We sell camera aircraft to pilots who fly far out over hills and coast, and they want a small one that records clean video.
Please design a four-inch long-range FPV quadcopter, sold ready to fly but without a battery.

1. Volume: 2,000 a year.
2. Mass: 179 g without battery, so that it takes off under 250 g with a 67 g pack.
3. Supply: 14.8 V nominal through an XT30 plug. It must also carry a 0.2 kg, 3,000 mAh pack and hover on it for 20 minutes.
4. Size: with propellers on and battery off, it fits a case 300 x 240 x 90 mm inside.
5. Video set, already chosen: a transmitter 33 x 33 x 13 mm with M2 screws on a 25.5 mm square, two antennas, and a camera 25.5 long, 20 wide and 23.3 high with M2 threads in its sides. The 16:9 picture spans 155 degrees corner to corner.
6. Picture: no part of the aircraft in view, no visible shake, and tilt adjustable from level to 30 degrees up.
7. It carries an 18 mm square satellite receiver facing the sky, a 2.4 GHz control radio and a locator.
8. Landing: a flat drop from 0.1 m with the heavy pack. Allow 120 N at the rear landing point.
9. Motors and control boards are to be our own designs. The frame must still take trade spares: motors with M2 holes on a 9 mm square, boards on a 20 mm square.
10. Knocks should land on cheap parts that a pilot can change with one hex key.
11. Air temperature up to 40 °C, dry weather.
12. Works cost: at most 170 euros without the video set, with tooling spread over two years.
13. We make small electromechanical goods, with machining, presswork, plastics, printing, finishing and electronics assembly in house or close by, and the usual trade suppliers. We have no source of carbon laminate.

# The design

I start with the heavy case. The aircraft with its wiring will be near 190 g, and the long-flight pack adds 0.2 kg, so each rotor hovers on about 0.95 N. I want a large reserve for wind and for pulling out of a dive. A two-blade, 101.6 mm propeller of 61 mm pitch should give about 4.4 N at 27,800 rpm, which is an estimate still to be tested. Four of them lift 17.6 N against 3.8 N of weight, or 4.6 to 1.

**Keeping the discs out of the picture**

On a 16:9 picture, 155 degrees across the corners is about 135 degrees across the width if the lens spreads angles evenly, or 68 to each side. The obvious layout is a square with the motors 107.5 mm apart. With the lens 27.5 mm ahead of the front motors, the front discs then begin 60 degrees off the lens axis and show in every frame. A longer nose would cure that, but it pushes the camera further out into harm. The case has width to spare, so I spread the front motors to 160 mm instead, and the discs begin at 72 degrees.

The rear motors sit 130.6 mm apart and 106.5 mm behind the front ones. That leaves almost 6 mm between front and rear discs, and over 4 mm between a rear disc and the corner of the video transmitter. The discs cover 262 x 208 mm.

**A low deck for a heavy pack**

The transmitter could sit on top of the control boards. That shortens the body but lifts the pack by about 17 mm, and the pack weighs as much as the rest of the aircraft. I put the transmitter behind the boards. Boards and transmitter then fit between a centre plate and a top plate 20 mm apart, and the pack lies on a pad 36 mm above the ground.

The arms are clamped between the bottom plate and the centre plate. A frame cut in one piece would save screws, but most of its sheet would be scrap and one bent arm would scrap the frame. Each separate arm has two M2 screws in 2.05 mm holes, which also locate it. The arms are flat and have no countersinks, so a left arm turned over is a right arm. Two part numbers serve four corners, which helps the cost.

Without carbon, the choice for the arms is glass-epoxy or aluminium. The rear arm is the longer, with 68 mm free. Full thrust gives 4.4 x 68 / (7.3 x 3² / 6) = 27 MPa, which either material bears. Stiffness decides: the tip rises about 0.4 mm in 7075 and more than three times that in glass-epoxy. The arms are therefore 3 mm 7075 and the centre plate 1.8 mm 7075, both routed and anodised. The bottom, top and side plates and the camera cheeks are 1.6 mm glass-epoxy. It is lighter than aluminium, needs no finishing, and can be routed with the circuit boards, so cost and mass agree.

The tail is the hard spot. A long window under the transmitter would leave the centre plate 23 - 12 = 11 mm wide. Alone, with 120 N acting 31 mm behind, it would see 120 x 31 / (11 x 1.8² / 6) = 630 MPa, which is over the yield of 7075. The transmitter's aluminium case is screwed across that place, and the top plate shares through the standoffs, but I can't put a figure on that help. So the plate has no window there: at 23 mm wide it sees 120 x 31 / (23 x 1.8² / 6) = 300 MPa alone, for about 1 g more. The next weak section is at the two tail windows, 10.2 mm wide and 11 mm from the load: 120 x 11 / 5.5 = 240 MPa. The drop test must be done with the transmitter fitted.

**Motors**

At full thrust I estimate 9 A in each motor. At 3.5 mN m per ampere that is 31 mN m, against 35 peak and 21 rated, so full thrust is for bursts. At 2,750 rpm/V, 27,800 rpm needs 10.1 V plus about 2 V in the winding, which 14.8 V covers. Hover takes about 9 W at each shaft.

The 2 mm shaft runs in two MR52ZZ bearings and is pressed into the bell up to a collar, so thrust pulls the bell against an interference fit. A wave washer takes up the end float. Base and bell are turned and milled from 7075, and the stainless shaft is hardened and ground. The stator takes 11 laminations, or 88,000 a year over four motors, which pays for a progressive die. Magnets, wire and bearings are bought.

**A camera that floats and tilts**

Fixing the camera straight to the side plates would be lighter, but would pass propeller vibration into the picture. I clamp it between two cheek plates and hang these on four silicone balls, with 3.5 mm between each cheek and its side plate. Shoulder screws in arc slots end the tilt at 0 and 30 degrees. A key reaches the pivot screws through the guards and side plates.

**Soft parts take the knocks**

Arm guards, side guards, skids, camera hood and the GPS and antenna holders are TPU. Printing needs no tools, but it means thousands of slow prints a year. At 2,000 to 4,000 of each, moulding spreads its tools thinly. The parts therefore have draft, and slides where openings face sideways. The propellers are moulded polycarbonate, trimmed at their thin edges.

**Wires and boards**

The speed controller sits under the flight controller on silicone grommets, on M2 x 20 screws. Each motor's three leads lie on its arm under cloth tape. The battery leads run under the transmitter, which stands on 4 mm spacers, and rise through a fork in the top plate's tail. A 100 µF polymer capacitor sits on the plug. The camera's coax lies in a sideways bow, with slack for the whole tilt. There is no fuse or switch: the bridges trip at 40 A, the flight controller holds the pack to 30 A, and unplugging isolates. Four motors at full thrust draw 4 x 9 x 12.1 / 14.8 = 29 A from the pack, so a sagging pack gives a little less than full thrust.

**Assembly and service**

The bottom plate goes on a flat jig with its arm screws standing up. The arms drop over the screws, then the centre plate goes on. Standoffs, skids, guards and motors follow, then the boards and the transmitter. The camera is built with its side plates and stands in slots in the bottom plate. Side guards and holders slide down the standoffs, the top plate closes everything with eight screws, and the propellers come last. All the screws that hold exposed parts take a 1.5 mm key.

**Check against the brief**

- Volume: tools and processes are chosen for 2,000 a year.
- Mass: missed. I estimate 193 g with wiring, and 260 g with the 67 g pack. Aluminium arms and centre plate are the price of having no carbon. The first aircraft must be weighed before anyone calls it under 250 g. To reach 179 g, 14 g must go, and I see no cheap way. I ask the buyer: may we buy in carbon arms and a carbon centre plate, or will a pack and its strap under 250 - 193 = 57 g together do? The aluminium ones weigh about 34 g, and carbon of the same thickness, at 1.6 g/cm³ against 2.8, would save 34 x 1.2 / 2.8 = 14.6 g. That leaves only 0.6 g on paper, and the battery strap will take more, so a few more grams must be found and samples weighed first.
- Supply and payload: met for 14.8 V and XT30, and for lifting 0.2 kg, with an estimated 17.6 N against 3.8 N. The strap that holds the pack isn't in the model yet, only its slots in the top plate. It must be added and weighed.
- Hover: to be tested. At 5 A and 85 % of the charge, 2.55 Ah / 5 A is 31 minutes.
- Case: met, at 262 x 208 x 79 mm.
- Video set, satellite receiver, radio and locator: met; each has its mounting.
- Clear view: 72 degrees against 68 on paper; to be tested in the picture.
- Tilt: met, 0 to 30 degrees.
- Shake: to be tested, including whether an arm rings near hover speed. Roughly, a front arm with 15 g at its tip rings near 170 Hz, and hover with the 67 g pack is about 175 turns a second. A fuller sum must settle the arm's section before release.
- Landing at 120 N: to be tested.
- Own designs: met for the motors, which are drawn in full. The boards are only outlines with holes so far; their circuits and layout must follow.
- Trade spares: met, with 9 and 20 mm squares.
- Cheap parts, one key: met for the guards, skids and propellers. Upside down, the antennas hit first, and only their soft holder spares them; a drop that way up must show whether it does. Head-on it is missed: with the camera level, its filter stands 1.4 mm ahead of the side guards' uprights. These must come further forward, still out of the picture.
- 40 °C air: to be tested. In still air the speed controller would go far over its parts' limits under load, so it depends on the airflow of flight. It has a thermistor beside each motor's bridges. By the hottest of them the flight controller, before the limit is reached, stops motors that haven't yet lifted the aircraft, and in the air warns the pilot to land and caps the throttle, but far enough above hover to slow a descent. No cap helps if hover itself runs too hot, so the test must include 20 minutes of hover at 40 °C with the heavy pack.
- Cost: not costed, so the 170 euros isn't shown. Parts, labour and tools over 4,000 aircraft must be priced before release. Board-line plates, turned-over arms and moulded fittings serve it.

One more doubt is the antenna holder's grip. My estimates run from 1 to 10 N, so it must be tried on the first mouldings.

The model below has the aluminium arms and centre plate, not carbon ones. The buyer must have answered on mass before release.

design.py (build123d, millimetres) builds the pieces and their assembly, and ends with product, the parts list, where each made piece names the folder of its shop programs. Its other words: bodies: what moves as one, the first standing still; joins: how the copies of a body hold; joints: a tree, each at 0 in the pose drawn; holds_by: the pair that keeps a setting, or hand, or load; stops: copies that meet at the end of a range; cables: drawn only; order: each copy with the way it comes from, and how far; show: about six seconds of the product at work; carries: the load of its use; yearly: how many are made in a year; spec: the ratings, loads, sizes and flows of such a product; drives: what moves each axis; tools: tool points with their payload; balances: it walks, flies, swims or balances. Part 1 of 2:

FILE: design.py
"""Four-inch long-range FPV quadcopter. x to the aircraft's left, y aft, z up; origin between the front motors."""
from math import atan2, cos, degrees, hypot, radians, sin, tan

from build123d import *


# ---------------------------------------------------------------- levels and places
PLATE_T, CENTRE_T = 1.6, 1.8
ARM_T, STANDOFF_L, PAD_T = 3, 20, 2
Z_BOTTOM = 6
Z_ARM = Z_BOTTOM + PLATE_T
Z_CENTRE = Z_ARM + ARM_T
Z_DECK = Z_CENTRE + CENTRE_T
Z_TOP = Z_DECK + STANDOFF_L
Z_ROOF = Z_TOP + PLATE_T
FRONT_MOTOR, REAR_MOTOR = (80, 0), (65.3, 106.5)
FRONT_BOLT, REAR_BOLT = (19.9, 8.5), (19.6, 50.6)
NOSE_POST, FRONT_POST, MID_POST, TAIL_POST = (17.2, -18), (10, 6.8), (10, 42.8), (8, 89.5)
STACK_Y, STACK_PITCH = 25, 20  # 20 x 20 flight stack
VIDEO_Y, VIDEO_PITCH = 63.9, 25.5  # 25.5 x 25.5 video unit
DRAFT = 0.7

# ---------------------------------------------------------------- fasteners, all M2
M2, M2_PITCH, M2_CLEAR = 2, 0.4, 2.2
M2_CLOSE = 2.05  # in arms and centre plate, where two screws are an arm's locating pins
HEAD_D, HEAD_H, KEY_AF = 3.8, 1.5, 1.5
NUT_AF, NUT_H, LOCK_NUT_H = 4, 1.6, 2.2
PRESS_NUT_D, PRESS_NUT_H, PRESS_NUT_SHANK, PRESS_NUT_L, PRESS_NUT_HOLE = 6.2, 0.9, 3.58, 1.5, 3.5
STANDOFF_D, STANDOFF_TAP, STANDOFF_DRILL = 3.5, 5.5, 7
NOSE_STANDOFF_L = Z_TOP - Z_ARM

# ---------------------------------------------------------------- plates: corners (x, y, radius) of the +x half
SIDE_X, TAB_Y, TAB_L = 15.1, -6.4, 5.7
TAB_PLAY, RELIEF_R, RELIEF_INSET = 0.2, 0.55, (0.2, 0.5)
SHOULDER_NIP = 0.04  # the side plates stand this much proud of the nose standoffs at each end, and are clamped
TOP_EDGE = [(7.4, -5.1, 2.5), (14, -22.3, 3.5), (20.8, -21, 3.5), (18.4, -9.2, 10), (18.4, -1.5, 10), (11.3, 14.5, 10), (11.3, 39.6, 1.5),
            (12.9, 41.2, 2.6), (12.9, 44.4, 2.6), (11.3, 46, 1.5), (11.3, 64, 3), (9.6, 67.6, 4), (8.9, 78, 20), (10.6, 90.2, 2),
            (7.7, 94.6, 0.6), (6, 92.2, 2), (3, 85.4, 3.5)]
TOP_WINDOWS = [[(1.5, 11.9, 0.6), (1.5, 5.2, 0.6), (6.3, 2.2, 3), (10.2, -2.6, 0.9), (12, -0.9, 0.9), (9.6, 2.6, 3), (6.8, 5, 3), (3.9, 11.9, 0.6)],
               [(7.8, 22.9, 0.9), (1.7, 18.8, 0.8), (1.7, 15.6, 0.8), (5.3, 15.5, 1), (7.8, 12.9, 0.8)],
               [(2.1, 34.2, 0.8), (6.5, 34.2, 0.8), (6.5, 40, 0.8), (2.1, 40, 0.8)],
               [(2.1, 44.2, 0.8), (6.5, 44.2, 0.8), (6.5, 52.8, 0.8), (2.1, 52.8, 0.8)],
               [(2, 61.4, 0.8), (6.9, 61.4, 0.8), (6.7, 66, 1), (4.6, 66.1, 1), (2, 63.8, 0.8)],
               [(7.1, 84.9, 0.9), (1.5, 82.2, 0.8), (1.5, 77.5, 0.8), (5.9, 75.2, 0.9)]]
TOP_HEXAGON = [(0, 67.1, 1), (4, 69.3, 1), (4, 72.6, 1), (0, 74.8, 1)]
STRAP_SLOT, STRAP_SLOT_Y = (13, 3), (27.7, 58.1)
CENTRE_EDGE = [(24, 4.2, 4.1), (24, 13, 4.1), (13, 15.2, 4), (13, 36, 6), (26, 50.6, 3.9), (19.5, 56.4, 3.9), (15.5, 53.6, 1), (11.5, 58, 3),
               (11.5, 72, 2), (15.6, 74, 2.4), (15.6, 79.4, 2.4), (10.3, 81, 2), (10.3, 86, 3), (11.2, 89.5, 3), (9.6, 93.6, 2.5)]
CENTRE_WINDOWS = [(STACK_Y, 14, 24), (44.5, 11, 7)]  # y, width, length; none under the video unit, where a hard landing bends the plate
TAIL_WINDOW, TAIL_WINDOW_AT = (5.2, 5.6), (4.1, 82.4)
BOTTOM_EDGE = [(9, -1, 2.5), (10.5, -14, 10), (14, -22.3, 3.5), (20.8, -21, 3.5), (18.4, -9.2, 10), (17.8, 4.2, 1.5), (24, 4.2, 4), (24, 13, 4.1), (13, 15.2, 4),
               (13, 36, 6), (26, 50.6, 3.9), (19.5, 56.4, 3.9), (13, 52, 3), (6, 47.5, 4)]
BOTTOM_WINDOWS = [(11.5, 9, 11), (38, 9, 10)]  # y, width, length
KEY_HOLE_D = 4.2  # under the stack screws
TILT_KEY_D = 2.2  # the key's way to the camera's side screws, through side guard and side plate
Z_SIDE = (Z_ARM - SHOULDER_NIP, Z_TOP + SHOULDER_NIP)
SIDE_EDGE = [(-15, Z_SIDE[0], 0.5), (TAB_Y - TAB_L / 2, Z_SIDE[0], 0), (TAB_Y - TAB_L / 2, Z_BOTTOM, 0.3), (TAB_Y + TAB_L / 2, Z_BOTTOM, 0.3),
             (TAB_Y + TAB_L / 2, Z_SIDE[0], 0), (0.7, Z_SIDE[0], 1.5), (0.7, 15.6, 1), (3, 18, 1), (3, Z_SIDE[1], 1.8), (TAB_Y + TAB_L / 2, Z_SIDE[1], 0),
             (TAB_Y + TAB_L / 2, Z_ROOF, 0.3), (TAB_Y - TAB_L / 2, Z_ROOF, 0.3), (TAB_Y - TAB_L / 2, Z_SIDE[1], 0), (-15, Z_SIDE[1], 0.5)]
VENT_W = 1.3
SIDE_VENTS = [(-3.1, 26.5, 8.3), (-3.1, 23.35, 8.3), (-3.1, 20.2, 8.3), (-3.7, 15, 5.1), (-3.7, 11.85, 5.1)]  # y, z, length
PAD_EDGE = [(2, 19, 0.5), (6.8, 22, 0.5), (11, 22, 0.5), (11, 63, 0.5)]
PAD_WINDOW = [(6.5, 26.5, 0.5), (6.5, 31.2, 0.5), (2.9, 34, 0.5), (2.9, 52.7, 0.6), (6.5, 52.7, 0.5), (6.5, 58.5, 0.5)]
PAD_NOTCH_D = 6

# ---------------------------------------------------------------- arms: u outward from the motor's axis, v across
MOTOR_PITCH, MOTOR_HOLE = 9, 5  # 9 x 9 motor base
ARM_NECK, ARM_ROOT = (-15, 2.9), (-53, 3.55)  # u, half width
ARM_PAD = [(-10, 3.3, 6), (-7.4, 4.2, 2), (-6, 6.9, 2), (-2.6, 6.6, 2), (0, 5.4, 3), (2.6, 6.6, 2), (6.2, 6.9, 2)]
HORN = [(8.2, 4, 2), (12.4, 1.4, 8), (16, -2.7, 0.6), (7.3, -3.6, 1.5)]
HORN_WINDOW = [(8.9, 2.1, 0.55), (13, -1.5, 0.55), (9.2, -1.8, 0.55)]
FRONT_ROOT = [(-60, 4, 10), (-67, 2.8, 3), (-74.3, 0.3, 1.5), (-73.4, -6.3, 1.5), (-60, -4.3, 10)]
REAR_ROOT = [(-70.5, 3.6, 3), (-74.5, 2.5, 2), (-77.5, 2.9, 2), (-80, 5.2, 2), (-85, 6.2, 2), (-89.2, 2.4, 2), (-85.5, -3.2, 2), (-72, -3.8, 10)]
GUARD_EDGE = [(6.9, 7.3, 0.4), (13.4, 4, 14), (17.6, -1.4, 10), (20.3, -5.6, 1.6), (12.5, -5.1, 10), (8.4, -5.7, 2), (6.6, -8.1, 2.6), (2.6, -7.9, 0.5)]
GUARD_FLOOR = [(2.2, -2.6, 0.5), (7.4, 1.2, 1), (7.4, 5.6, 0.3)]
GUARD_UNDER, GUARD_OVER, GUARD_PLAY = 0.8, 1.4, 0.1
WRAP_T, FRONT_WRAP, REAR_WRAP = 0.15, (-17, -48.5), (-15.5, -59)
LEAD_D, LEAD_PITCH = 1.3, 1.5
SLEEVE_U = (-8.2, -13.2)

# ---------------------------------------------------------------- 1404 motor: z from the top of the arm
SHAFT_D, SHAFT_TIP_D, SHAFT_FOOT, SHAFT_PLAY, SHAFT_PRESS = 2, 1.5, -1.5, 0.01, 0.024  # H7/u6 in the bell, which it drives and holds against the thrust
BEARING_D, BEARING_W, BEARING_SPLIT, BALL_D, SHIELD_T = 5, 2.5, (2.9, 4.1), 0.9, 0.15  # MR52ZZ
BEARING_SEAT = BEARING_D - 0.01
SHIM_D, SHIM_T = 3, 0.2
WAVE_H, WAVE_FREE = 0.3, 0.55  # takes up the end float, and presses the rotor the way that the thrust pulls
CLIP_GROOVE, CLIP_D, CLIP_T, CLIP_PLAY = 1.5, 4, 0.4, 0.05  # DIN 6799
SPOKE_FILLET = 1.1
FOOT_D, FOOT_H, SPOKE_W, BASE_HUB_D, TUBE_D, TUBE_TOP, TUBE_BORE = 3.6, 2.5, 3, 7.2, 6.15, 9, 4.2
TEETH, STATOR_D, STATOR_BORE, YOKE_D, TOOTH_W, SHOE_X, SLOT_MOUTH = 9, 14, 6.2, 7.9, 1.3, 6.3, 1.1
LAMINATIONS, LAMINATION_T, Z_STATOR = 11, 0.35, 4.7
STACK_H = LAMINATIONS * LAMINATION_T
STATOR_FLAT = 0.2  # on the tube and in each lamination: lines up the teeth, and turns the leads toward the arm
COAT_T = 0.12
COIL_X, COIL_TURNS, COIL_PITCH, COIL_OVERHANG = 4.1, 5, 0.41, 1
POLES, MAGNET_ID, MAGNET_H, MAGNET_ARC = 12, 14.4, 4, 23
COMB_H, COMB_PLAY = 0.8, 0.3  # teeth on the bell space the magnets; play in degrees a side
BELL_D, RING_ID, Z_RING, RING_H = 18.8, 17.2, 4, 5.4
Z_BELL, Z_SEAT, SPIGOT_H = Z_RING + RING_H, 13.5, 0.8
SPIGOT_D = RING_ID + 0.04  # press fit
Z_MAGNET = Z_BELL - SPIGOT_H - MAGNET_H
Z_COMB = Z_BELL - SPIGOT_H - COMB_H
BELL_RIM, BELL_SHOULDER, BELL_CROWN = 10, (7.8, 11.8), (4.3, 13.3)
BOSS_D, Z_BOSS, COLLAR_D = 8, 10.3, 2.8  # the bell is pressed down to a collar on the shaft
RECESS_R, RECESS_IN, RECESS_OUT = 1, (5, 11), (6.7, 9.9)  # centres of the recess's corner radii
BELL_WINDOWS, BELL_HOLE_R, BELL_HOLE_D, Z_LEDGE, Z_OPENINGS = 5, 7.7, 2.2, 10.5, 9.8
BELL_WINDOW = [(4.15, -2.55, 0.8), (7.7, -1.9, 0.8), (7.7, 1.9, 0.8), (4.15, 2.55, 0.8)]
LEDGE_W = 3.8

# ---------------------------------------------------------------- 4024 propeller, 61 mm pitch at three quarters of its radius: z from its seat
HUB, HUB_H, HUB_BLEND, PROP_PITCH = (7, 10), 3, 0.4, 5
GATE_D, GATE_DEPTH = 1.85, 0.5  # where the sprue is cut out, under the moulded shaft bore
BLADE = [  # radius, leading edge x and z, trailing edge x and z, camber, thickness
    (0.8, -2.4, 1.5, 2.4, 1.5, 0, 1.8), (3, -3, 1.8, 3, 0.7, 0.3, 1.8), (6, -4.2, 2.6, 4.3, -0.1, 0.9, 1.7), (10, -5.7, 4, 5.7, -1.4, 2, 1.6),
    (14, -6.4, 4.9, 6.6, -2.7, 2.7, 1.5), (18, -6.6, 5, 7, -2.9, 2.6, 1.4), (23, -6.6, 4.5, 6.4, -2.1, 1.8, 1.3), (30, -6.1, 3.4, 5.3, -0.9, 0.9, 1.2),
    (38, -4.8, 2.4, 4.3, 0.1, 0.5, 1), (44, -3.3, 1.9, 3.95, 0.3, 0.3, 0.8), (48, -1.9, 1.6, 3.9, 0.4, 0.2, 0.7), (50.7, 0.7, 1.1, 3.7, 0.5, 0.1, 0.5)]
BLADE_EDGE, ROOT_EDGE, CHORD_STEPS = 0.25, 1.4, [k / 7 for k in range(8)]
CHORD_SHARES = [step * (0.15 + 0.85 * step) for step in CHORD_STEPS]  # crowded toward the nose

# ---------------------------------------------------------------- camera: along -y from its pivot, level
PIVOT, TILT, TILT_RANGE = (-13.5, 19.6), 15, (0, 30)
CAMERA_L, CAMERA_W, CAMERA_H = 25.5, 20, 23.3  # O4 Pro camera, 155 degree view
CAMERA_BODY_W, CAMERA_FRONT, CAMERA_PAD_H, CAMERA_PITCH, CAMERA_TAP = 14.7, -5.5, 8, 4.2, 3.2
CASE_SEAM_Y, CASE_SCREW_Y, CASE_RECESS = -3.8, 2.2, (8, 4, 0.6)  # width, front y, depth
LENS_D, LENS_FRONT, LENS_DOME = 13.6, -14.5, (9, 0.6)
CAMERA_BACK = LENS_FRONT + CAMERA_L
FILTER_D, FILTER_Y, FILTER_GLASS = 15, (-12.1, -15.1), (13.2, 0.5)
HOOD_SECTIONS = [  # y, corners (x, z, radius); it ends flush with the filter, out of the lens's view
    (-5.6, [(5.9, -12.6, 1.5), (10.7, -7, 2), (10.7, 6.7, 4), (6.6, 12.4, 7)]),
    (-12.5, [(5.8, -12.5, 1.5), (10.55, -6.9, 2), (10.55, 6.6, 4), (6.5, 12.25, 7)]),
    (FILTER_Y[1], [(5.6, -12.4, 1.5), (8.7, -6.6, 2), (8.7, 5.6, 4), (5.4, 11.2, 6)])]
HOOD_ROOM, HOOD_ROOM_L, HOOD_BEVEL = [(5.1, -11.3, 0.6), (9.1, -6.4, 0.6), (9.1, 6.1, 2.5), (5.8, 10.8, 5.5)], 6.2, 0.5
HOOD_MOUTH = FILTER_D + 0.2
HOOD_RIBS, HOOD_RIB_W, HOOD_GRIP, HOOD_LEAD_IN = (25, 155, 270), 1.2, 0.4, 0.8  # three ribs grip the lens barrel
HOOD_VENTS, HOOD_VENT_PITCH, HOOD_VENT, HOOD_VENT_Y = 5, 2.4, (1.2, 4.2), -10.2
HOOD_EAR, HOOD_NOTCH = (1.4, 2.6, 6.2), (6, 2.6, 0.6)
STOP_D, STOP_L, STOP_THREAD, STOP_SLOT_W = 2.5, PLATE_T + 0.4, 2.5, 2.7  # shoulder screws, which run free in the arc slots of the thickest sheet
DAMPERS = [(-10.9, 29.4), (-11.6, 11.2)]  # y, z
DAMPER_BALL, DAMPER_NECK, DAMPER_FLANGE, DAMPER_LIP, DAMPER_BORE = 4.6, 2.5, 4.2, 0.8, 1.2
CHEEK_X = CAMERA_W / 2
CHEEK_EDGE = [(-17, 19.6, 4), (-13.9, 8.6, 2.4), (-9.2, 8.6, 2.4), (-6.2, 16.5, 3), (-6.2, 22, 3), (-8.4, 31.9, 2.3), (-13, 31.9, 2.3)]

# ---------------------------------------------------------------- TPU fittings
POST_BOSS_D, POST_GRIP = 5.5, 0.25
WING_FRONT = [(12.6, -18.6, 0.5), (12.6, -27.2, 0.5), (15.5, -27.2, 0.5), (15.7, -22, 1), (17.6, -20, 0.5), (15.6, -17.6, 0.5)]
WING_REAR = [(16.85, -17, 0.5), (19.5, -17, 0.5), (19.5, -9.4, 1), (18.9, -7.3, 0.5), (17.6, -7.3, 0.5), (17.6, -13.9, 0.3), (16.85, -14.3, 0.5)]
CHIN, CHIN_H = [(10, -27, 0.4), (10, -29, 0.4), (15.6, -27.8, 0.6), (19.4, -19.4, 0.3), (13.5, -19.6, 0.3), (13, -26.2, 0.5)], 3.2
WING_SIDE = [(-27.2, Z_ARM, 0), (-26.7, 26, 3), (-23.2, Z_TOP, 1), (-14.2, Z_TOP, 0), (-13.9, 27.4, 1.5), (-10.2, 24.8, 1.5), (-9.9, 18.3, 1.5),
             (-7.8, 16.1, 1.5), (-7.6, Z_ARM, 0)]
WING_POCKETS = [(18.75, [(-14.8, 24.8, 0.4), (-14.8, 17.4, 0.4), (-11.9, 19.3, 0.5), (-11.9, 22.9, 0.5)]),
                (18.85, [(-14.6, 14.3, 0.4), (-14.6, 10.5, 0.4), (-10.3, 10.5, 0.4), (-10.3, 14.5, 0.8), (-12, 16.2, 0.8)]),
                (14.8, [(-24.5, 20.8, 0.4), (-22.4, 20.8, 0.4), (-22.4, 28.3, 0.4), (-23.5, 28.3, 0.4), (-24.5, 26, 0.8)]),
                (14.8, [(-24.3, 12.1, 0.4), (-22.4, 12.1, 0.4), (-22.4, 16.3, 0.4), (-24.3, 16.3, 0.4)])]  # floor x, corners (y, z)
POCKET_BEVEL = 35
SKID_T = 1
NOSE_BAR = [(9.5, -23.4, 1), (10, -19.8, 0.3), (16, -19.8, 0), (16, -16.2, 0), (10, -16.2, 2), (8, -14.8, 1)]
NOSE_EAR_D, NOSE_BAR_T, NOSE_FOOT, NOSE_FOOT_AT, DIPOLE_GRIP = 6.4, 3, (3, 3.2), (8.7, -18), 0.25
DIPOLE_Y, DIPOLE_Z, DIPOLE_SPAN, DIPOLE_WIRE, DIPOLE_BULB, DIPOLE_BULB_L, DIPOLE_T = -21.2, 4.3, 64.8, 1, 3, 11.7, (7, 2.2, 2.2)
FIN_T, FIN_EDGE = 3, [(85, 0, 0.5), (99.5, 0, 5), (102, 2.2, 0.3), (104.6, 2.2, 0.3), (104.6, 4, 0), (95.4, 4, 0), (94.4, Z_CENTRE - SKID_T, 0),
                      (84.2, Z_CENTRE - SKID_T, 0)]
FIN_WINDOW, FIN_WINDOW_AT, FIN_WINDOW_PITCH = (1.2, 2.4), (89.3, 2.8), 1.9
TAIL_FLANGE = [(2.5, 83.8, 1), (11, 86.6, 2.8), (11, 92.6, 2.8), (2.5, 94.4, 1)]
GPS_SLOPE, GPS_TOP, GPS_SIZE, GPS_H, GPS_FEED, GPS_CORNER = 15, (109.3, 15.3), 18, 4.8, 1.5, 1.4  # middle of the module's face: y, z
GPS_HOLDER_W, GPS_HOLDER_Y, GPS_LOBE_D, GPS_GRIP = 21.4, (86, 120), 6.6, 0.4
GPS_SHUT_OFF = 3  # lean of the pocket's front wall, where the mould's halves meet in the lead's window
GPS_UNDERSIDE = [(120.6, 6.2), (98.1, 12.3), (96.8, 11.5), (94.3, Z_DECK), (84, Z_DECK)]
GPS_CORE, GPS_WALL = [(3.5, 83, 1), (3.5, 93, 1), (9, 93, 1), (9, 97.4, 1), (3.5, 97.4, 0.5), (3.5, 100, 1)], 1.4
ANTENNA_SPLAY, ANTENNA_RISE, ANTENNA_ORIGIN = 40, 45, (0, 91.3, 24.9)  # where the two axes meet
TUBE_AF, TUBE_END, STEM_D, STEM_FROM, CAP_D, CAP_FROM, CAP_L = 5.8, 34, 2.5, 9, 8.6, 62, 10
YOKE_T, TUBE_HOLE, TUBE_LAND, LAND_END, TUBE_LEAD_IN = 3, 2.6, 2.2, 30, 0.4
TUBE_SLIT = 1.8  # along the underside: the coax is laid in sideways, with its plug on, and the mould's core strips through it
CROTCH_Y, CROTCH_D, CROTCH_H = 96, 5, 3
YOKE_EDGE = [(3.2, 90.6, 2), (4.6, 85.9, 2), (11.7, 85.9, 3.6), (11.7, 91, 2), (2, 99.2, 1.5)]

# ---------------------------------------------------------------- electronics
ESC_SIZE, ESC_R, ESC_T, Z_ESC = (29.6, 31), 5, 1.6, 17.2
FC_SIZE, FC_R, FC_T, Z_FC = (28.6, 27.4), 4, 1.2, 24
RECEIVER_SOCKET_X, LOCATOR_SOCKET_X, USB_Y = 3.6, -3.9, 1.7
GROMMET_D, GROMMET_NECK, GROMMET_BORE, Z_GROMMETS = 4.1, 3, 2.1, (Z_DECK + NUT_H, 21.4, 27.6)
MOTOR_PAD_X, MOTOR_PAD_PITCH, MOTOR_PAD_HOLE, EDGE_NOTCH_D = 13.5, 3.9, 1.15, 1
ESC_TAB, BATTERY_PAD, BATTERY_PAD_HOLE = (14.6, 4.5), (3, 17.3), 2.3  # the tab carries the battery pads, behind the shunts
VIDEO_SIZE, VIDEO_H, VIDEO_SINK = 33, 13, 1.4
SPACER_H, SPACER_TAP, SPACER_STUD = 4, 3.2, 4  # the battery leads and the GPS harness pass under the video unit
Z_VIDEO = Z_DECK + SPACER_H
RECEIVER, RECEIVER_Y = (11, 13, 2.6), 25  # slides out sideways between the stack screws
LOCATOR, LOCATOR_Y, BUZZER_D, BUTTON_AT = (18, 8, 4), 54, 7.5, (7.6, 2.8)  # under the centre plate, buzzer and button downward
PLUG_AT, PLUG_TURN = (-7.5, 93.9, 43.2), 176  # rear of the XT30; its mouth points along its own +x
XT30, XT30_PITCH, CAPACITOR_D, CAPACITOR_L = (13.7, 10.2, 5.2), 5, 5, 11
SLEEVE_T, SLEEVE_TAIL, BATTERY_LEAD_D = 0.2, 1.2, 2.4
WIRE_D, SOCKET_PITCH = 0.6, 1  # JST SH

ON_FLOOR = (Align.CENTER, Align.CENTER, Align.MIN)
HANGING = (Align.CENTER, Align.CENTER, Align.MAX)


# ================================================================ helpers
def pair(x, y):
    """A place and its mirror image across the centre line."""
    return [(x, y), (-x, y)]


def square(pitch, y=0):
    return [(sx * pitch / 2, y + sy * pitch / 2) for sx in (1, -1) for sy in (1, -1)]


def flipped(corners):
    return [(-x, y, r) for x, y, r in reversed(corners)]


def turned_over(corners):
    return [(u, -v, r) for u, v, r in reversed(corners)]


def symmetric(half):
    return half + [c for c in flipped(half) if c[0]]


def rounded(corners, plane=Plane.XY):
    """A polygon with a radius at each corner; a radius shrinks where its sides are too short for it."""
    if sum(a[0] * b[1] - b[0] * a[1] for a, b in zip(corners, corners[1:] + corners[:1])) < 0:
        corners = corners[::-1]
    points = [Vector(x, y) for x, y, _ in corners]
    ways = [((points[k - 1] - p).normalized(), (points[(k + 1) % len(points)] - p).normalized()) for k, p in enumerate(points)]
    halves = [radians(a.get_angle(b)) / 2 for a, b in ways]
    wanted = [c[2] / tan(h) for c, h in zip(corners, halves)]
    share = [min(1, 0.98 * (p - points[k - 1]).length / max(wanted[k] + wanted[k - 1], 1e-9)) for k, p in enumerate(points)]
    legs = [w * min(share[k], share[(k + 1) % len(points)]) for k, w in enumerate(wanted)]
    edges = []
    for k, (p, (back, on), leg) in enumerate(zip(points, ways, legs)):
        edges.append(Edge.make_line(points[k - 1] + ways[k - 1][1] * legs[k - 1], p + back * leg))
        if leg > 1e-6:
            edges.append(Edge.make_tangent_arc(p + back * leg, -back, p + on * leg))
    return Face(Wire(edges)).transform_shape(plane.reverse_transform)


def heading(motor, bolt):
    return degrees(atan2(motor[1] - bolt[1], motor[0] - bolt[0]))


def on_arm(motor, bolt, place):
    """A place of the frame in the arm's own u and v."""
    at = Vector(place[0] - motor[0], place[1] - motor[1]).rotate(Axis.Z, -heading(motor, bolt))
    return at.X, at.Y


def arm_half_width(u):
    return ARM_NECK[1] + (ARM_ROOT[1] - ARM_NECK[1]) * min(1, (u - ARM_NECK[0]) / (ARM_ROOT[0] - ARM_NECK[0]))


# ================================================================ frame
def tab_slots():
    """Close round the side plates' tabs, with a relief at each corner."""
    slot = (PLATE_T + TAB_PLAY, TAB_L + TAB_PLAY)
    with BuildSketch() as slots:
        with Locations(pair(SIDE_X + PLATE_T / 2, TAB_Y)):
            Rectangle(*slot)
            with GridLocations(*(side - 2 * inset for side, inset in zip(slot, RELIEF_INSET)), 2, 2):
                Circle(RELIEF_R)
    return slots.sketch


def make_top_plate():
    with BuildPart() as plate:
        with BuildSketch():
            add(rounded(symmetric(TOP_EDGE)))
            for window in TOP_WINDOWS:
                add([rounded(window), rounded(flipped(window))], mode=Mode.SUBTRACT)
            add(rounded(symmetric(TOP_HEXAGON)), mode=Mode.SUBTRACT)
            with Locations([(0, y) for y in STRAP_SLOT_Y]):
                RectangleRounded(*STRAP_SLOT, 0.6, mode=Mode.SUBTRACT)
            add(tab_slots(), mode=Mode.SUBTRACT)
            with Locations([p for post in (NOSE_POST, FRONT_POST, MID_POST, TAIL_POST) for p in pair(*post)]):
                Circle(M2_CLEAR / 2, mode=Mode.SUBTRACT)
        extrude(amount=PLATE_T)
    return plate.part


def make_centre_plate():
    with BuildPart() as plate:
        with BuildSketch():
            add(rounded(symmetric(CENTRE_EDGE)))
            for y, width, length in CENTRE_WINDOWS:
                with Locations((0, y)):
                    RectangleRounded(width, length, 1.5, mode=Mode.SUBTRACT)
            with Locations(pair(*TAIL_WINDOW_AT)):
                RectangleRounded(*TAIL_WINDOW, 1.5, mode=Mode.SUBTRACT)
            with Locations(pair(*FRONT_POST) + pair(*MID_POST)):
                Circle(M2_CLOSE / 2, mode=Mode.SUBTRACT)
            with Locations(pair(*TAIL_POST) + square(STACK_PITCH, STACK_Y) + square(VIDEO_PITCH, VIDEO_Y)):
                Circle(M2_CLEAR / 2, mode=Mode.SUBTRACT)
            with Locations(pair(*FRONT_BOLT) + pair(*REAR_BOLT)):
                Circle(PRESS_NUT_HOLE / 2, mode=Mode.SUBTRACT)
        extrude(amount=CENTRE_T)
    return plate.part


def make_bottom_plate():
    with BuildPart() as plate:
        with BuildSketch():
            add(rounded(symmetric(BOTTOM_EDGE)))
            for y, width, length in BOTTOM_WINDOWS:
                with Locations((0, y)):
                    RectangleRounded(width, length, 1.5, mode=Mode.SUBTRACT)
            add(tab_slots(), mode=Mode.SUBTRACT)
            with Locations([p for at in (NOSE_POST, FRONT_POST, MID_POST, FRONT_BOLT, REAR_BOLT) for p in pair(*at)]):
                Circle(M2_CLEAR / 2, mode=Mode.SUBTRACT)
            with Locations(square(STACK_PITCH, STACK_Y)):
                Circle(KEY_HOLE_D / 2, mode=Mode.SUBTRACT)
        extrude(amount=PLATE_T)
    return plate.part


ARM_TIP = ARM_PAD + HORN + turned_over(ARM_PAD)


def arm(motor, bolt, post, tip, window, root):
    flank = [(*ARM_ROOT, 0), (*ARM_NECK, 10)]
    with BuildPart() as part:
        with BuildSketch():
            add(rounded(flank + tip + turned_over(flank) + root[::-1]))
            add(rounded(window), mode=Mode.SUBTRACT)
            Circle(MOTOR_HOLE / 2, mode=Mode.SUBTRACT)
            with Locations(square(MOTOR_PITCH)):
                Circle(M2_CLEAR / 2, mode=Mode.SUBTRACT)
            with Locations(on_arm(motor, bolt, bolt), on_arm(motor, bolt, post)):
                Circle(M2_CLOSE / 2, mode=Mode.SUBTRACT)
        extrude(amount=ARM_T)
    return part.part


def make_front_arm():
    return arm(FRONT_MOTOR, FRONT_BOLT, FRONT_POST, ARM_TIP, HORN_WINDOW, FRONT_ROOT)


def make_rear_arm():
    return arm(REAR_MOTOR, REAR_BOLT, MID_POST, turned_over(ARM_TIP), turned_over(HORN_WINDOW), REAR_ROOT)


def tilt_arc():
    """The way of the stop screw, less its play in the slot at each end."""
    play = degrees((STOP_SLOT_W - STOP_D) / 2 / CAMERA_PITCH)
    with BuildLine() as swing:
        CenterArc(PIVOT, CAMERA_PITCH, play - TILT_RANGE[1], TILT_RANGE[1] - TILT_RANGE[0] - 2 * play)
    return swing.edge()


def make_side_plate():
    """Drawn flat: its x and y are the aircraft's y and z."""
    with BuildPart() as plate:
        with BuildSketch():
            add(rounded(SIDE_EDGE))
            for y, z, length in SIDE_VENTS:
                with Locations((y, z)):
                    SlotOverall(length, VENT_W, mode=Mode.SUBTRACT)
            SlotCenterPoint((SIDE_EDGE[0][0], PIVOT[1]), PIVOT, TILT_KEY_D, mode=Mode.SUBTRACT)
            with Locations(DAMPERS):
                Circle(DAMPER_NECK / 2, mode=Mode.SUBTRACT)
            with Locations([(TAB_Y + side * (TAB_L / 2 + RELIEF_R), z) for side in (1, -1) for z in Z_SIDE]):
                Circle(RELIEF_R, mode=Mode.SUBTRACT)  # reliefs let the shoulders seat
        extrude(amount=PLATE_T)
    return plate.part


def make_camera_cheek():
    """Half of the floating cradle, drawn flat like the side plate. The arc slot ends the tilt"""
    with BuildPart() as cheek:
        with BuildSketch():
            add(rounded(CHEEK_EDGE))
            with Locations(DAMPERS):
                Circle(DAMPER_NECK / 2, mode=Mode.SUBTRACT)
            with Locations(PIVOT):
                Circle(M2_CLEAR / 2, mode=Mode.SUBTRACT)
            SlotArc(tilt_arc(), STOP_SLOT_W, mode=Mode.SUBTRACT)
        extrude(amount=PLATE_T)
    return cheek.part


def standoff(length):
    with BuildPart() as post:
        Cylinder(STANDOFF_D / 2, length, align=ON_FLOOR)
        chamfer(post.edges().filter_by(GeomType.CIRCLE), 0.2)
        with Locations(Plane.XY.offset(length), Plane.XY.reverse()):
            Hole(M2 / 2, STANDOFF_TAP)
            Hole((M2 - M2_PITCH) / 2, STANDOFF_DRILL)
    return post.part


def make_standoff():
    return standoff(STANDOFF_L)


def make_nose_standoff():
    return standoff(NOSE_STANDOFF_L)


def make_battery_pad():
    with BuildPart() as pad:
        with BuildSketch():
            add(rounded(symmetric(PAD_EDGE)))
            add(rounded(symmetric(PAD_WINDOW)), mode=Mode.SUBTRACT)
            with Locations(pair(*MID_POST)):
                Circle(PAD_NOTCH_D / 2, mode=Mode.SUBTRACT)
        extrude(amount=PAD_T)
    return pad.part


# ================================================================ TPU fittings
def make_arm_guard_a():
    """A tray round the arm's horn; one motor screw passes through its floor. z from the arm's underside."""
    height = GUARD_UNDER + ARM_T + GUARD_OVER
    with BuildSketch() as horn:
        add(rounded(ARM_TIP))
        offset(amount=GUARD_PLAY)
    with BuildPart() as guard:
        extrude(rounded(GUARD_EDGE + GUARD_FLOOR, Plane.XY.offset(-GUARD_UNDER)), height, taper=DRAFT)
        extrude(horn.sketch, height, taper=-DRAFT, mode=Mode.SUBTRACT)
        extrude(rounded(HORN_WINDOW), -GUARD_UNDER, mode=Mode.SUBTRACT)
        with Locations((MOTOR_PITCH / 2, -MOTOR_PITCH / 2)):
            Hole(M2_CLEAR / 2, GUARD_UNDER)
    return guard.part


def make_arm_guard_b():
    with BuildPart() as guard:
        add(make_arm_guard_a())
        mirror(about=Plane.XZ, mode=Mode.REPLACE)
    return guard.part


POST_BORE = STANDOFF_D - POST_GRIP


def side_guard_bore():
    with BuildPart() as bore:
        with Locations((*NOSE_POST, Z_ARM)):
            Cone(POST_BORE / 2 + NOSE_STANDOFF_L * tan(radians(0.5)), POST_BORE / 2, NOSE_STANDOFF_L, align=ON_FLOOR)
    return bore.part


def side_guard_recesses(depth):
    """Four bevelled recesses, and the key's hole in the floor of the first."""
    with BuildPart() as recesses:
        for x, corners in WING_POCKETS:
            bevel = extrude(rounded(corners, Plane.YZ.offset(x)), 0.9, taper=-POCKET_BEVEL)
            extrude(bevel.faces().sort_by(Axis.X)[-1], depth)
        with BuildSketch(Plane.YZ.offset(SIDE_X + PLATE_T)):
            with Locations(PIVOT):
                Circle(TILT_KEY_D / 2)
        extrude(amount=3)
    return recesses.part


def make_left_side_guard():
    """Slid over a nose standoff, between the bottom and top plates."""
    floor = Plane.XY.offset(Z_ARM)
    with BuildPart() as guard:
        extrude(rounded(WING_FRONT, floor), NOSE_STANDOFF_L, taper=DRAFT)
        extrude(rounded(WING_REAR, floor), NOSE_STANDOFF_L, taper=DRAFT)
        with Locations((*NOSE_POST, Z_ARM)):
            Cone(POST_BOSS_D / 2, POST_BOSS_D / 2 - NOSE_STANDOFF_L * tan(radians(DRAFT)), NOSE_STANDOFF_L, align=ON_FLOOR)
        extrude(rounded(WING_SIDE, Plane.YZ), 2 * NOSE_POST[0], mode=Mode.INTERSECT)
        extrude(rounded(CHIN, floor), CHIN_H, taper=DRAFT)
        add([side_guard_bore(), side_guard_recesses(1)], mode=Mode.SUBTRACT)
    return guard.part


def make_right_side_guard():
    with BuildPart() as guard:
        add(make_left_side_guard())
        mirror(about=Plane.YZ, mode=Mode.REPLACE)
    return guard.part


def hood_room():
    """Round the lens barrel, less the ribs that grip it."""
    rear, grip = HOOD_SECTIONS[0][0], (LENS_D - HOOD_GRIP) / 2
    front, outside = rear - HOOD_ROOM_L, -HOOD_ROOM[0][1] + 1
    with BuildPart() as room:
        extrude(rounded(symmetric(HOOD_ROOM), Plane.XZ.offset(-rear)), HOOD_ROOM_L, taper=DRAFT)
        for angle in HOOD_RIBS:
            with BuildSketch(Plane.XY.rotated((0, -angle, 0))):
                Polygon((grip + HOOD_LEAD_IN, rear), (grip + 0.05, rear - 2 * HOOD_LEAD_IN), (grip, front), (outside, front), (outside, rear), align=None)
            extrude(amount=HOOD_RIB_W / 2, both=True, mode=Mode.SUBTRACT)
    return room.part


def hood_mouth():
    with BuildPart() as mouth:
        with BuildSketch(Plane.XZ.offset(HOOD_ROOM_L - HOOD_SECTIONS[0][0])):
            Circle(HOOD_MOUTH / 2)
        extrude(amount=HOOD_ROOM_L, taper=-DRAFT)
    return mouth.part


def hood_vents(length):
    with BuildPart() as vents:
        with BuildSketch(Plane.XY.offset(HOOD_ROOM[-1][1] - 1)):
            with Locations((0, HOOD_VENT_Y)), GridLocations(HOOD_VENT_PITCH, 0, HOOD_VENTS, 1):
                RectangleRounded(*HOOD_VENT, 0.15)
        extrude(amount=length)
    return vents.part


def make_camera_hood():
    (rear, edge), front = HOOD_SECTIONS[0], HOOD_SECTIONS[-1][0]
    with BuildPart() as hood:
        loft([rounded(symmetric(corners), Plane.XZ.offset(-y)) for y, corners in HOOD_SECTIONS], ruled=True)
        chamfer(hood.faces().sort_by(Axis.Y)[-1].edges(), HOOD_BEVEL)
        with BuildSketch(Plane.XZ.offset(HOOD_BEVEL - rear)):
            with Locations(pair(edge[1][0], 0)):
                RectangleRounded(2 * HOOD_EAR[0], HOOD_EAR[1], 0.6)
        extrude(amount=HOOD_EAR[2], taper=3)
        add([hood_room(), hood_mouth(), hood_vents(4)], mode=Mode.SUBTRACT)
        with Locations((0, front, (edge[0][1] - HOOD_MOUTH / 2) / 2)):
            Box(HOOD_NOTCH[0], 2 * HOOD_NOTCH[2], HOOD_NOTCH[1], mode=Mode.SUBTRACT)
    return hood.part


def dipole_channels():
    with BuildPart() as channels:
        with BuildSketch():
            with Locations((0, DIPOLE_Y)):
                Rectangle(2 * NOSE_BAR[1][0], DIPOLE_WIRE - DIPOLE_GRIP)
                Rectangle(DIPOLE_T[0] + 0.2, DIPOLE_T[1] - DIPOLE_GRIP)
                Rectangle(1.4, 8, align=(Align.CENTER, Align.MIN))
        extrude(amount=DIPOLE_Z - DIPOLE_WIRE / 2 - Z_BOTTOM)
    return channels.part


def make_nose_skid():
    """Clips the dipole under the nose; z from the bottom plate's underside."""
    with BuildPart() as skid:
        with BuildSketch():
            add(rounded(symmetric(NOSE_BAR)))
            with Locations(pair(*NOSE_POST)):
                Circle(NOSE_EAR_D / 2)
        extrude(amount=-SKID_T)
        with BuildSketch():
            add(rounded(symmetric(NOSE_BAR)))
            with Locations(pair(*NOSE_POST)):
                Circle(NOSE_EAR_D / 2 + 0.2, mode=Mode.SUBTRACT)
        extrude(amount=-NOSE_BAR_T)
        with BuildSketch(Plane.XY.offset(-NOSE_BAR_T)):
            with Locations(pair(*NOSE_FOOT_AT)):
                RectangleRounded(*NOSE_FOOT, 1)
        extrude(amount=NOSE_BAR_T - Z_BOTTOM, taper=5)
        with Locations(pair(*NOSE_POST)):
            Hole(M2_CLEAR / 2)
        add(dipole_channels(), mode=Mode.SUBTRACT)
    return skid.part


def fin_windows():
    with BuildSketch(Plane.YZ) as windows:
        with Locations(FIN_WINDOW_AT), GridLocations(FIN_WINDOW_PITCH, 0, 3, 1):
            RectangleRounded(*FIN_WINDOW, 0.3)
    return windows.sketch


def make_tail_skid():
    root = Z_CENTRE - SKID_T
    with BuildPart() as skid:
        with BuildSketch(Plane.XY.offset(root)):
            with Locations((0, TAIL_POST[1])):
                Rectangle(FIN_T, 40)
        extrude(amount=-root, taper=DRAFT)
        extrude(rounded(FIN_EDGE, Plane.YZ), FIN_T, both=True, mode=Mode.INTERSECT)
        extrude(rounded(symmetric(TAIL_FLANGE), Plane.XY.offset(root)), SKID_T)
        extrude(fin_windows(), FIN_T, both=True, mode=Mode.SUBTRACT)
        with Locations([(x, y, Z_CENTRE) for x, y in pair(*TAIL_POST)]):
            Hole(M2_CLEAR / 2, SKID_T)
    return skid.part


GPS_FACE = Plane((0, *GPS_TOP), x_dir=(1, 0, 0), z_dir=(0, sin(radians(GPS_SLOPE)), cos(radians(GPS_SLOPE))))


def gps_hollow():
    """Cores the holder out from below, and lets the module's lead through to the front."""
    with BuildPart() as hollow:
        extrude(rounded(symmetric(GPS_CORE), Plane.XY.offset(GPS_UNDERSIDE[2][1] - 1)), Z_TOP / 2, taper=DRAFT)
        split(bisect_by=GPS_FACE.offset(-GPS_WALL), keep=Keep.BOTTOM)
    return hollow.part


def gps_pocket():
    """Its walls pinch the module's board; its front wall leans forward, so that the mould draws and shuts cleanly."""
    front = GPS_FACE.from_local_coords((0, -GPS_SIZE / 2, -GPS_H))
    rear = GPS_FACE.from_local_coords((0, (GPS_SIZE - GPS_GRIP / 2) / 2, -GPS_H))
    way = GPS_FACE.z_dir * 2 * GPS_H
    with BuildPart() as pocket:
        with BuildSketch(Plane.YZ):
            Polygon((front.Y, front.Z), (rear.Y, rear.Z), (rear.Y + way.Y, rear.Z + way.Z), (front.Y - way.Z * tan(radians(GPS_SHUT_OFF)), front.Z + way.Z), align=None)
        extrude(amount=GPS_SIZE, both=True)
        with Locations((0, GPS_TOP[0], rear.Z)):
            Wedge(GPS_SIZE - GPS_GRIP, 16, 2 * GPS_SIZE, -0.15, 0, GPS_SIZE - GPS_GRIP + 0.15, 2 * GPS_SIZE, rotation=(90, 0, 0),
                  align=(Align.CENTER, Align.MIN, Align.CENTER), mode=Mode.INTERSECT)
        with BuildSketch(GPS_FACE):  # its rear corners are cut off, like the module's
            with Locations(pair(GPS_SIZE / 2, (GPS_SIZE - GPS_GRIP / 2) / 2)):
                RegularPolygon(GPS_CORNER, 4)
        extrude(amount=2 * GPS_H, both=True, mode=Mode.SUBTRACT)
    return pocket.part

def make_gps_holder():
    length = GPS_HOLDER_Y[1] - GPS_HOLDER_Y[0]
    z_high = GPS_TOP[1] + (GPS_TOP[0] - GPS_HOLDER_Y[0]) * tan(radians(GPS_SLOPE))
    with BuildPart() as holder:
        with BuildSketch(Plane.XY.offset(z_high)):
            with Locations((0, GPS_HOLDER_Y[0] + length / 2)):
                RectangleRounded(GPS_HOLDER_W, length, 2.2)
            with Locations(pair(*TAIL_POST)):
                Circle(GPS_LOBE_D / 2)
        extrude(amount=-z_high, taper=DRAFT)
        split(bisect_by=GPS_FACE, keep=Keep.BOTTOM)
        split(bisect_by=Plane(GPS_FACE.from_local_coords((0, (GPS_HOLDER_Y[1] - GPS_TOP[0] - 0.2) / cos(radians(GPS_SLOPE)), 0)), z_dir=GPS_FACE.y_dir), keep=Keep.BOTTOM)
        with BuildSketch(Plane.YZ):
            Polygon((GPS_UNDERSIDE[-1][0], 0), (GPS_UNDERSIDE[0][0], 0), *GPS_UNDERSIDE, align=None)
        extrude(amount=GPS_HOLDER_W, both=True, mode=Mode.SUBTRACT)
        add([gps_pocket(), gps_hollow()], mode=Mode.SUBTRACT)
        with Locations([(x, y, Z_DECK) for x, y in pair(*TAIL_POST)]):
            Cone(POST_BORE / 2 + 0.08, POST_BORE / 2 - 0.02, z_high - Z_DECK, align=ON_FLOOR, mode=Mode.SUBTRACT)
    return holder.part


def antenna_plane(side):
    """Its z runs up an antenna from the point where the two axes meet; its x is level."""
    splay, rise = radians(ANTENNA_SPLAY), radians(ANTENNA_RISE)
    return Plane(ANTENNA_ORIGIN, x_dir=(cos(splay), -side * sin(splay), 0), z_dir=(side * sin(splay) * cos(rise), cos(splay) * cos(rise), sin(rise)))


def antenna_bore(side):
    with BuildPart() as bore:
        with BuildSketch(Plane.XZ):
            Polygon((0, STEM_FROM), (TUBE_LAND / 2, STEM_FROM), (TUBE_LAND / 2, LAND_END), (TUBE_HOLE / 2, LAND_END + 1), (TUBE_HOLE / 2, TUBE_END - TUBE_LEAD_IN),
                    (TUBE_HOLE / 2 + TUBE_LEAD_IN, TUBE_END), (0, TUBE_END), align=None)
        revolve(axis=Axis.Z)
    return antenna_plane(side) * bore.part


def antenna_slit(side):
    with BuildPart() as slit:
        with BuildSketch(antenna_plane(side)):
            with Locations((0, -TUBE_SLIT / 3)):
                Trapezoid(TUBE_SLIT + 0.2, TUBE_AF, 89, rotation=180, align=(Align.CENTER, Align.MAX))
        extrude(amount=TUBE_END)
    return slit.part


def make_antenna_holder():
    underside = Plane.XY.offset(Z_TOP - YOKE_T)
    with BuildPart() as holder:
        for side in (1, -1):
            with BuildSketch(antenna_plane(side)):
                RegularPolygon(TUBE_AF / 2, 6, major_radius=False)
            extrude(amount=TUBE_END)
            chamfer(holder.faces().sort_by(Axis(ANTENNA_ORIGIN, antenna_plane(side).z_dir))[-1].edges(), 0.4)
        split(bisect_by=underside, keep=Keep.TOP)
        extrude(rounded(symmetric(YOKE_EDGE), underside), YOKE_T)
        with BuildSketch(Plane.XY.offset(Z_TOP)):
            with Locations((0, CROTCH_Y)):
                RegularPolygon(CROTCH_D / 2, 6, rotation=30)
        extrude(amount=CROTCH_H, taper=20)
        with Locations([(x, y, Z_TOP) for x, y in pair(*TAIL_POST)]):
            Hole(POST_BORE / 2, YOKE_T)
        add([cut(side) for side in (1, -1) for cut in (antenna_bore, antenna_slit)], mode=Mode.SUBTRACT)
    return holder.part


# ================================================================ motor and propeller
def motor_cross():
    with BuildSketch() as cross:
        Circle(BASE_HUB_D / 2)
        for angle in (45, 135):
            Rectangle(hypot(MOTOR_PITCH, MOTOR_PITCH), SPOKE_W, rotation=angle)
        with Locations(square(MOTOR_PITCH)):
            Circle(FOOT_D / 2)
        fillet(cross.vertices(), SPOKE_FILLET)
    return cross.sketch


def make_motor_base():
    with BuildPart() as base:
        extrude(motor_cross(), FOOT_H)
        Cylinder(BASE_HUB_D / 2, Z_STATOR, align=ON_FLOOR)
        Cylinder(TUBE_D / 2, TUBE_TOP, align=ON_FLOOR)
        chamfer(base.faces().sort_by(Axis.Z)[-1].edges(), 0.15)
        with Locations((TUBE_D / 2 - STATOR_FLAT, 0, Z_STATOR)):
            Box(1, TUBE_D, TUBE_TOP, align=(Align.MIN, Align.CENTER, Align.MIN), mode=Mode.SUBTRACT)
        with Locations(Plane.XY.offset(TUBE_TOP), Plane.XY.reverse()):
            CounterBoreHole(TUBE_BORE / 2, BEARING_SEAT / 2, BEARING_W)
        with Locations([(x, y, FOOT_H) for x, y in square(MOTOR_PITCH)]):
            Hole(M2 / 2)
    return base.part


def stator_slot():
    """Corners of the slot that lies between the teeth at 0 and 40 degrees, turned onto +x."""
    half = 180 / TEETH
    root = Vector((YOKE_D**2 - TOOTH_W**2) ** 0.5 / 2, TOOTH_W / 2).rotate(Axis.Z, -half)
    neck = Vector(SHOE_X, TOOTH_W / 2).rotate(Axis.Z, -half)
    lip_x = (SHOE_X - SLOT_MOUTH / 2 * sin(radians(half))) / cos(radians(half))
    side = [(root.X, root.Y, 0.2), (neck.X, neck.Y, 0.2), (lip_x, -SLOT_MOUTH / 2, 0.15), (STATOR_D / 2 + 0.4, -SLOT_MOUTH / 2, 0.2)]
    return side + turned_over(side)


def stator_section():
    with BuildSketch() as section:
        Circle(STATOR_D / 2)
        with PolarLocations(0, TEETH, 180 / TEETH):
            add(rounded(stator_slot()), mode=Mode.SUBTRACT)
    return section.sketch


def make_lamination():
    with BuildPart() as sheet:
        extrude(stator_section(), LAMINATION_T)
        with BuildSketch():
            Circle(STATOR_BORE / 2)
            split(bisect_by=Plane.YZ.offset(STATOR_BORE / 2 - STATOR_FLAT), keep=Keep.BOTTOM)
        extrude(amount=LAMINATION_T, mode=Mode.SUBTRACT)
    return sheet.part


def make_stator_coat():
    """Epoxy in the slots and on both ends of the stack; its rim and its seat are masked. z from the stack's underside."""
    with BuildSketch() as slot:
        add(rounded(stator_slot()))
        offset(amount=-COAT_T)
    with BuildPart() as coat:
        with BuildSketch(Plane.XY.offset(-COAT_T)):
            Circle(STATOR_D / 2 - 0.05)
            Circle(BASE_HUB_D / 2 + 0.1, mode=Mode.SUBTRACT)
            with PolarLocations(0, TEETH, 180 / TEETH):
                add(slot.sketch, mode=Mode.SUBTRACT)
        extrude(amount=STACK_H + 2 * COAT_T)
        extrude(stator_section(), STACK_H, mode=Mode.SUBTRACT)
    return coat.part


def make_winding():
    """Nine coils and the wire that links them; z from the middle of the stator. Each coil's turns are drawn as one ribbed solid"""
    height = STACK_H + 2 * COIL_OVERHANG
    with BuildPart() as coil:
        for turn in range(COIL_TURNS):
            x = COIL_X + turn * COIL_PITCH
            width = 2 * x * tan(radians(180 / TEETH)) - 0.3
            for start, length, less in ((x, COIL_PITCH, 0.3), (x + 0.06, COIL_PITCH - 0.12, 0)):
                with BuildSketch(Plane.YZ.offset(start)):
                    RectangleRounded(width - less, height - less, 1 - less / 2)
                extrude(amount=length)
        Box(STATOR_D, TOOTH_W + 2 * COAT_T + 0.04, STACK_H + 2 * COAT_T + 0.04, mode=Mode.SUBTRACT)
    with BuildPart() as winding:
        with PolarLocations(0, TEETH):
            add(coil.part)
        with BuildSketch(Plane.XY.offset(-STACK_H / 2 - 0.2)):
            Circle(COIL_X + 0.3)
            Circle(COIL_X - 0.2, mode=Mode.SUBTRACT)
        extrude(amount=-0.4)
    return winding.part


def make_magnet():
    with BuildPart() as magnet:
        with BuildSketch(Plane.XZ):
            with Locations((MAGNET_ID / 2, 0)):
                Rectangle((RING_ID - MAGNET_ID) / 2 - 0.03, MAGNET_H, align=Align.MIN)
        revolve(axis=Axis.Z, revolution_arc=MAGNET_ARC)
    return magnet.part


def make_balancing_putty():
    """A dab inside the ring, under the magnets; its place and size are found on the balancing machine"""
    with BuildPart() as putty:
        with BuildSketch(Plane.XZ):
            Polygon((RING_ID / 2 - 0.03, Z_RING + 0.1), (RING_ID / 2 - 0.03, Z_MAGNET), (RING_ID / 2 - 1, Z_MAGNET), (RING_ID / 2 - 0.6, Z_RING + 0.1), align=None)
        revolve(axis=Axis.Z, revolution_arc=MAGNET_ARC)
    return putty.part


def make_flux_ring():
    with BuildPart() as ring:
        Cylinder(BELL_D / 2, RING_H, align=ON_FLOOR)
        chamfer(ring.faces().sort_by(Axis.Z)[0].edges(), 0.2)
        Hole(RING_ID / 2)
    return ring.part


def bell_recess():
    """The room over the coils, in section."""
    with BuildSketch() as recess:
        Polygon((RECESS_IN[0], Z_MAGNET), (RECESS_OUT[0], Z_MAGNET), RECESS_OUT, RECESS_IN, align=None)
        offset(amount=RECESS_R)
    return recess.sketch


def make_bell():
    spigot_r = SPIGOT_D / 2
    with BuildPart() as bell:
        with BuildSketch(Plane.XZ):
            with BuildLine():
                Polyline(BELL_CROWN, (BOSS_D / 2, Z_SEAT), (SHAFT_D / 2, Z_SEAT), (SHAFT_D / 2, Z_BOSS), (RECESS_OUT[0], Z_BOSS), (RECESS_OUT[0], Z_COMB),
                         (spigot_r - 0.15, Z_COMB), (spigot_r, Z_COMB + 0.15), (spigot_r, Z_BELL), (BELL_D / 2, Z_BELL), (BELL_D / 2, BELL_RIM))
                ThreePointArc((BELL_D / 2, BELL_RIM), BELL_SHOULDER, BELL_CROWN)
            make_face()
            add(bell_recess(), mode=Mode.SUBTRACT)
        revolve(axis=Axis.Z)
        with BuildSketch(Plane.XY.offset(Z_COMB)):  # a pocket for each magnet
            with PolarLocations(0, POLES):
                Polygon((0, 0), *(Vector(BELL_D / 2, 0).rotate(Axis.Z, angle) for angle in (-COMB_PLAY, MAGNET_ARC + COMB_PLAY)), align=None)
        extrude(amount=COMB_H, mode=Mode.SUBTRACT)
        with BuildSketch(Plane.XY.offset(Z_OPENINGS)):
            with PolarLocations(0, BELL_WINDOWS):
                add(rounded(BELL_WINDOW))
            with PolarLocations(BELL_HOLE_R, BELL_WINDOWS, 180):
                Circle(BELL_HOLE_D / 2)
            with PolarLocations(PROP_PITCH / 2, 4):
                Circle(M2 / 2)
        extrude(amount=Z_SEAT, mode=Mode.SUBTRACT)
        with BuildSketch(Plane.XY.offset(Z_LEDGE)):
            with PolarLocations(BELL_D / 2 - 1, BELL_WINDOWS):
                Rectangle(4, LEDGE_W)
        extrude(amount=Z_SEAT, mode=Mode.SUBTRACT)
    return bell.part


Z_CLIP = -SHIM_T - CLIP_T
JOURNAL_R, PRESS_R, PILOT_R = (SHAFT_D - SHAFT_PLAY) / 2, (SHAFT_D + SHAFT_PRESS) / 2, SHAFT_TIP_D / 2 - SHAFT_PLAY
Z_COLLAR, Z_TIP = TUBE_TOP + WAVE_H, Z_SEAT + HUB_H - 0.1
SHAFT_PROFILE = [  # radius, z
    (JOURNAL_R - 0.15, SHAFT_FOOT), (JOURNAL_R, SHAFT_FOOT + 0.15), (JOURNAL_R, Z_CLIP), (CLIP_GROOVE / 2, Z_CLIP), (CLIP_GROOVE / 2, CLIP_PLAY - SHIM_T),
    (JOURNAL_R, CLIP_PLAY - SHIM_T), (JOURNAL_R, Z_COLLAR), (COLLAR_D / 2, Z_COLLAR), (COLLAR_D / 2, Z_BOSS), (PRESS_R, Z_BOSS), (PRESS_R, Z_SEAT - 0.55),
    (PILOT_R, Z_SEAT - 0.1), (PILOT_R, Z_TIP - 0.2), (PILOT_R - 0.2, Z_TIP)]


def make_motor_shaft():
    with BuildPart() as shaft:
        with BuildSketch(Plane.XZ):
            Polygon((0, SHAFT_FOOT), *SHAFT_PROFILE, (0, Z_TIP), align=None)
        revolve(axis=Axis.Z)
    return shaft.part


def ring(outside, bore, height):
    with BuildPart() as part:
        Cylinder(outside / 2, height, align=ON_FLOOR)
        Hole(bore / 2)
    return part.part


def make_shim():
    return ring(SHIM_D, SHAFT_D + 0.05, SHIM_T)


def make_wave_washer():
    """Drawn as the room that it takes when fitted"""
    return ring(BEARING_SPLIT[0], SHAFT_D + 0.1, WAVE_H)


def make_bearing_inner_ring():
    with BuildPart() as race:
        add(ring(BEARING_SPLIT[0], SHAFT_D, BEARING_W))
        with Locations((0, 0, BEARING_W / 2)):
            Torus(sum(BEARING_SPLIT) / 4, BALL_D / 2 + 0.01, mode=Mode.SUBTRACT)
    return race.part


def make_bearing_outer_ring():
    """With both shields, and its row of balls drawn as one ring"""
    with BuildPart() as race:
        add(ring(BEARING_D, BEARING_SPLIT[1], BEARING_W))
        with Locations((0, 0, BEARING_W / 2)):
            Torus(sum(BEARING_SPLIT) / 4, BALL_D / 2)
        with Locations((0, 0, SHIELD_T), (0, 0, BEARING_W - 2 * SHIELD_T)):
            add(ring(BEARING_D, BEARING_SPLIT[0] + 0.1, SHIELD_T))
    return race.part


def make_clip():
    with BuildPart() as clip:
        with BuildSketch():
            Circle(CLIP_D / 2)
            Circle(CLIP_GROOVE / 2, mode=Mode.SUBTRACT)
            Polygon((0, -0.64), (0.9, -0.64), (2, -1), (2, 1), (0.9, 0.64), (0, 0.64), align=None, mode=Mode.SUBTRACT)
        extrude(amount=CLIP_T)
    return clip.part


def aerofoil(radius, thickness, t):
    """A section's thickness at the share t of its chord: a round nose, thickest at a quarter, and a fine trailing edge that swells toward the hub."""
    edge = max(BLADE_EDGE, ROOT_EDGE - radius / 10)
    return edge + (thickness - edge) * 2.02 * t**0.3 * (1 - t)


def camber_line(row, lift=0):
    """Points along a blade's section: its middle, or with lift 1 or -1 its back or its face."""
    radius, x_lead, z_lead, x_trail, z_trail, camber, thickness = row
    middle = lambda t: Vector(x_lead + (x_trail - x_lead) * t, radius, z_lead + (z_trail - z_lead) * t + camber * 5 * t * (1 - t) * (1 - t / 2))
    slant = lambda t: 1 / (middle(t + 0.01) - middle(t - 0.01)).normalized().X
    return [middle(t) + Vector(0, 0, lift * aerofoil(radius, thickness, t) * slant(t) / 2) for t in CHORD_SHARES]


def blade(sides):
    """Lofted through each section's back and face."""
    with BuildPart() as part:
        loft([Face(Wire([Edge.make_spline(back, parameters=CHORD_STEPS), Edge.make_line(back[-1], face[-1]),
                         Edge.make_spline(face, parameters=CHORD_STEPS), Edge.make_line(face[0], back[0])])) for back, face in sides])
    return part.part


BLADE_SIDES = [(camber_line(row, 1), camber_line(row, -1)) for row in BLADE]


def make_propeller_ccw(sides=BLADE_SIDES):
    one = blade(sides)
    with BuildPart() as propeller:
        with BuildSketch():
            Ellipse(HUB[0] / 2, HUB[1] / 2)
        extrude(amount=HUB_H)
        fillet(propeller.faces().sort_by(Axis.Z)[-1].edges(), HUB_BLEND)
        with PolarLocations(0, 2):
            add(one)
        with Locations(Plane.XY.reverse()):
            CounterBoreHole(SHAFT_TIP_D / 2, GATE_D / 2, GATE_DEPTH)
        with Locations((0, 0, HUB_H)), GridLocations(0, PROP_PITCH, 1, 2):
            Hole(M2_CLEAR / 2)
    return propeller.part


def make_propeller_cw():
    with BuildPart() as propeller:
        add(make_propeller_ccw())
        mirror(about=Plane.YZ, mode=Mode.REPLACE)
    return propeller.part


# ================================================================ boards
def board(size, corner, thickness):
    with BuildPart() as part:
        with BuildSketch():
            RectangleRounded(*size, corner)
            with Locations(square(STACK_PITCH)):
                Circle(GROMMET_NECK / 2, mode=Mode.SUBTRACT)
        extrude(amount=thickness)
    return part.part


def make_speed_controller():
    with BuildPart() as controller:
        add(board(ESC_SIZE, ESC_R, ESC_T))
        with BuildSketch():
            with Locations((0, ESC_SIZE[1] / 2)):
                RectangleRounded(ESC_TAB[0], 2 * ESC_TAB[1], 1.5)
        extrude(amount=ESC_T)
        fillet([edge for edge in controller.edges().filter_by(Axis.Z) if (abs(edge.center().X), edge.center().Y) == (ESC_TAB[0] / 2, ESC_SIZE[1] / 2)], 1)
        with GridLocations(2 * MOTOR_PAD_X, MOTOR_PAD_PITCH, 2, 6):
            Hole(MOTOR_PAD_HOLE / 2)
        with Locations(pair(*BATTERY_PAD)):
            Hole(BATTERY_PAD_HOLE / 2)
        with GridLocations(ESC_SIZE[0], MOTOR_PAD_PITCH, 2, 5):  # the edge's notches lie between the pads, clear of copper
            Hole(EDGE_NOTCH_D / 2)
    return controller.part


def make_flight_controller():
    return board(FC_SIZE, FC_R, FC_T)
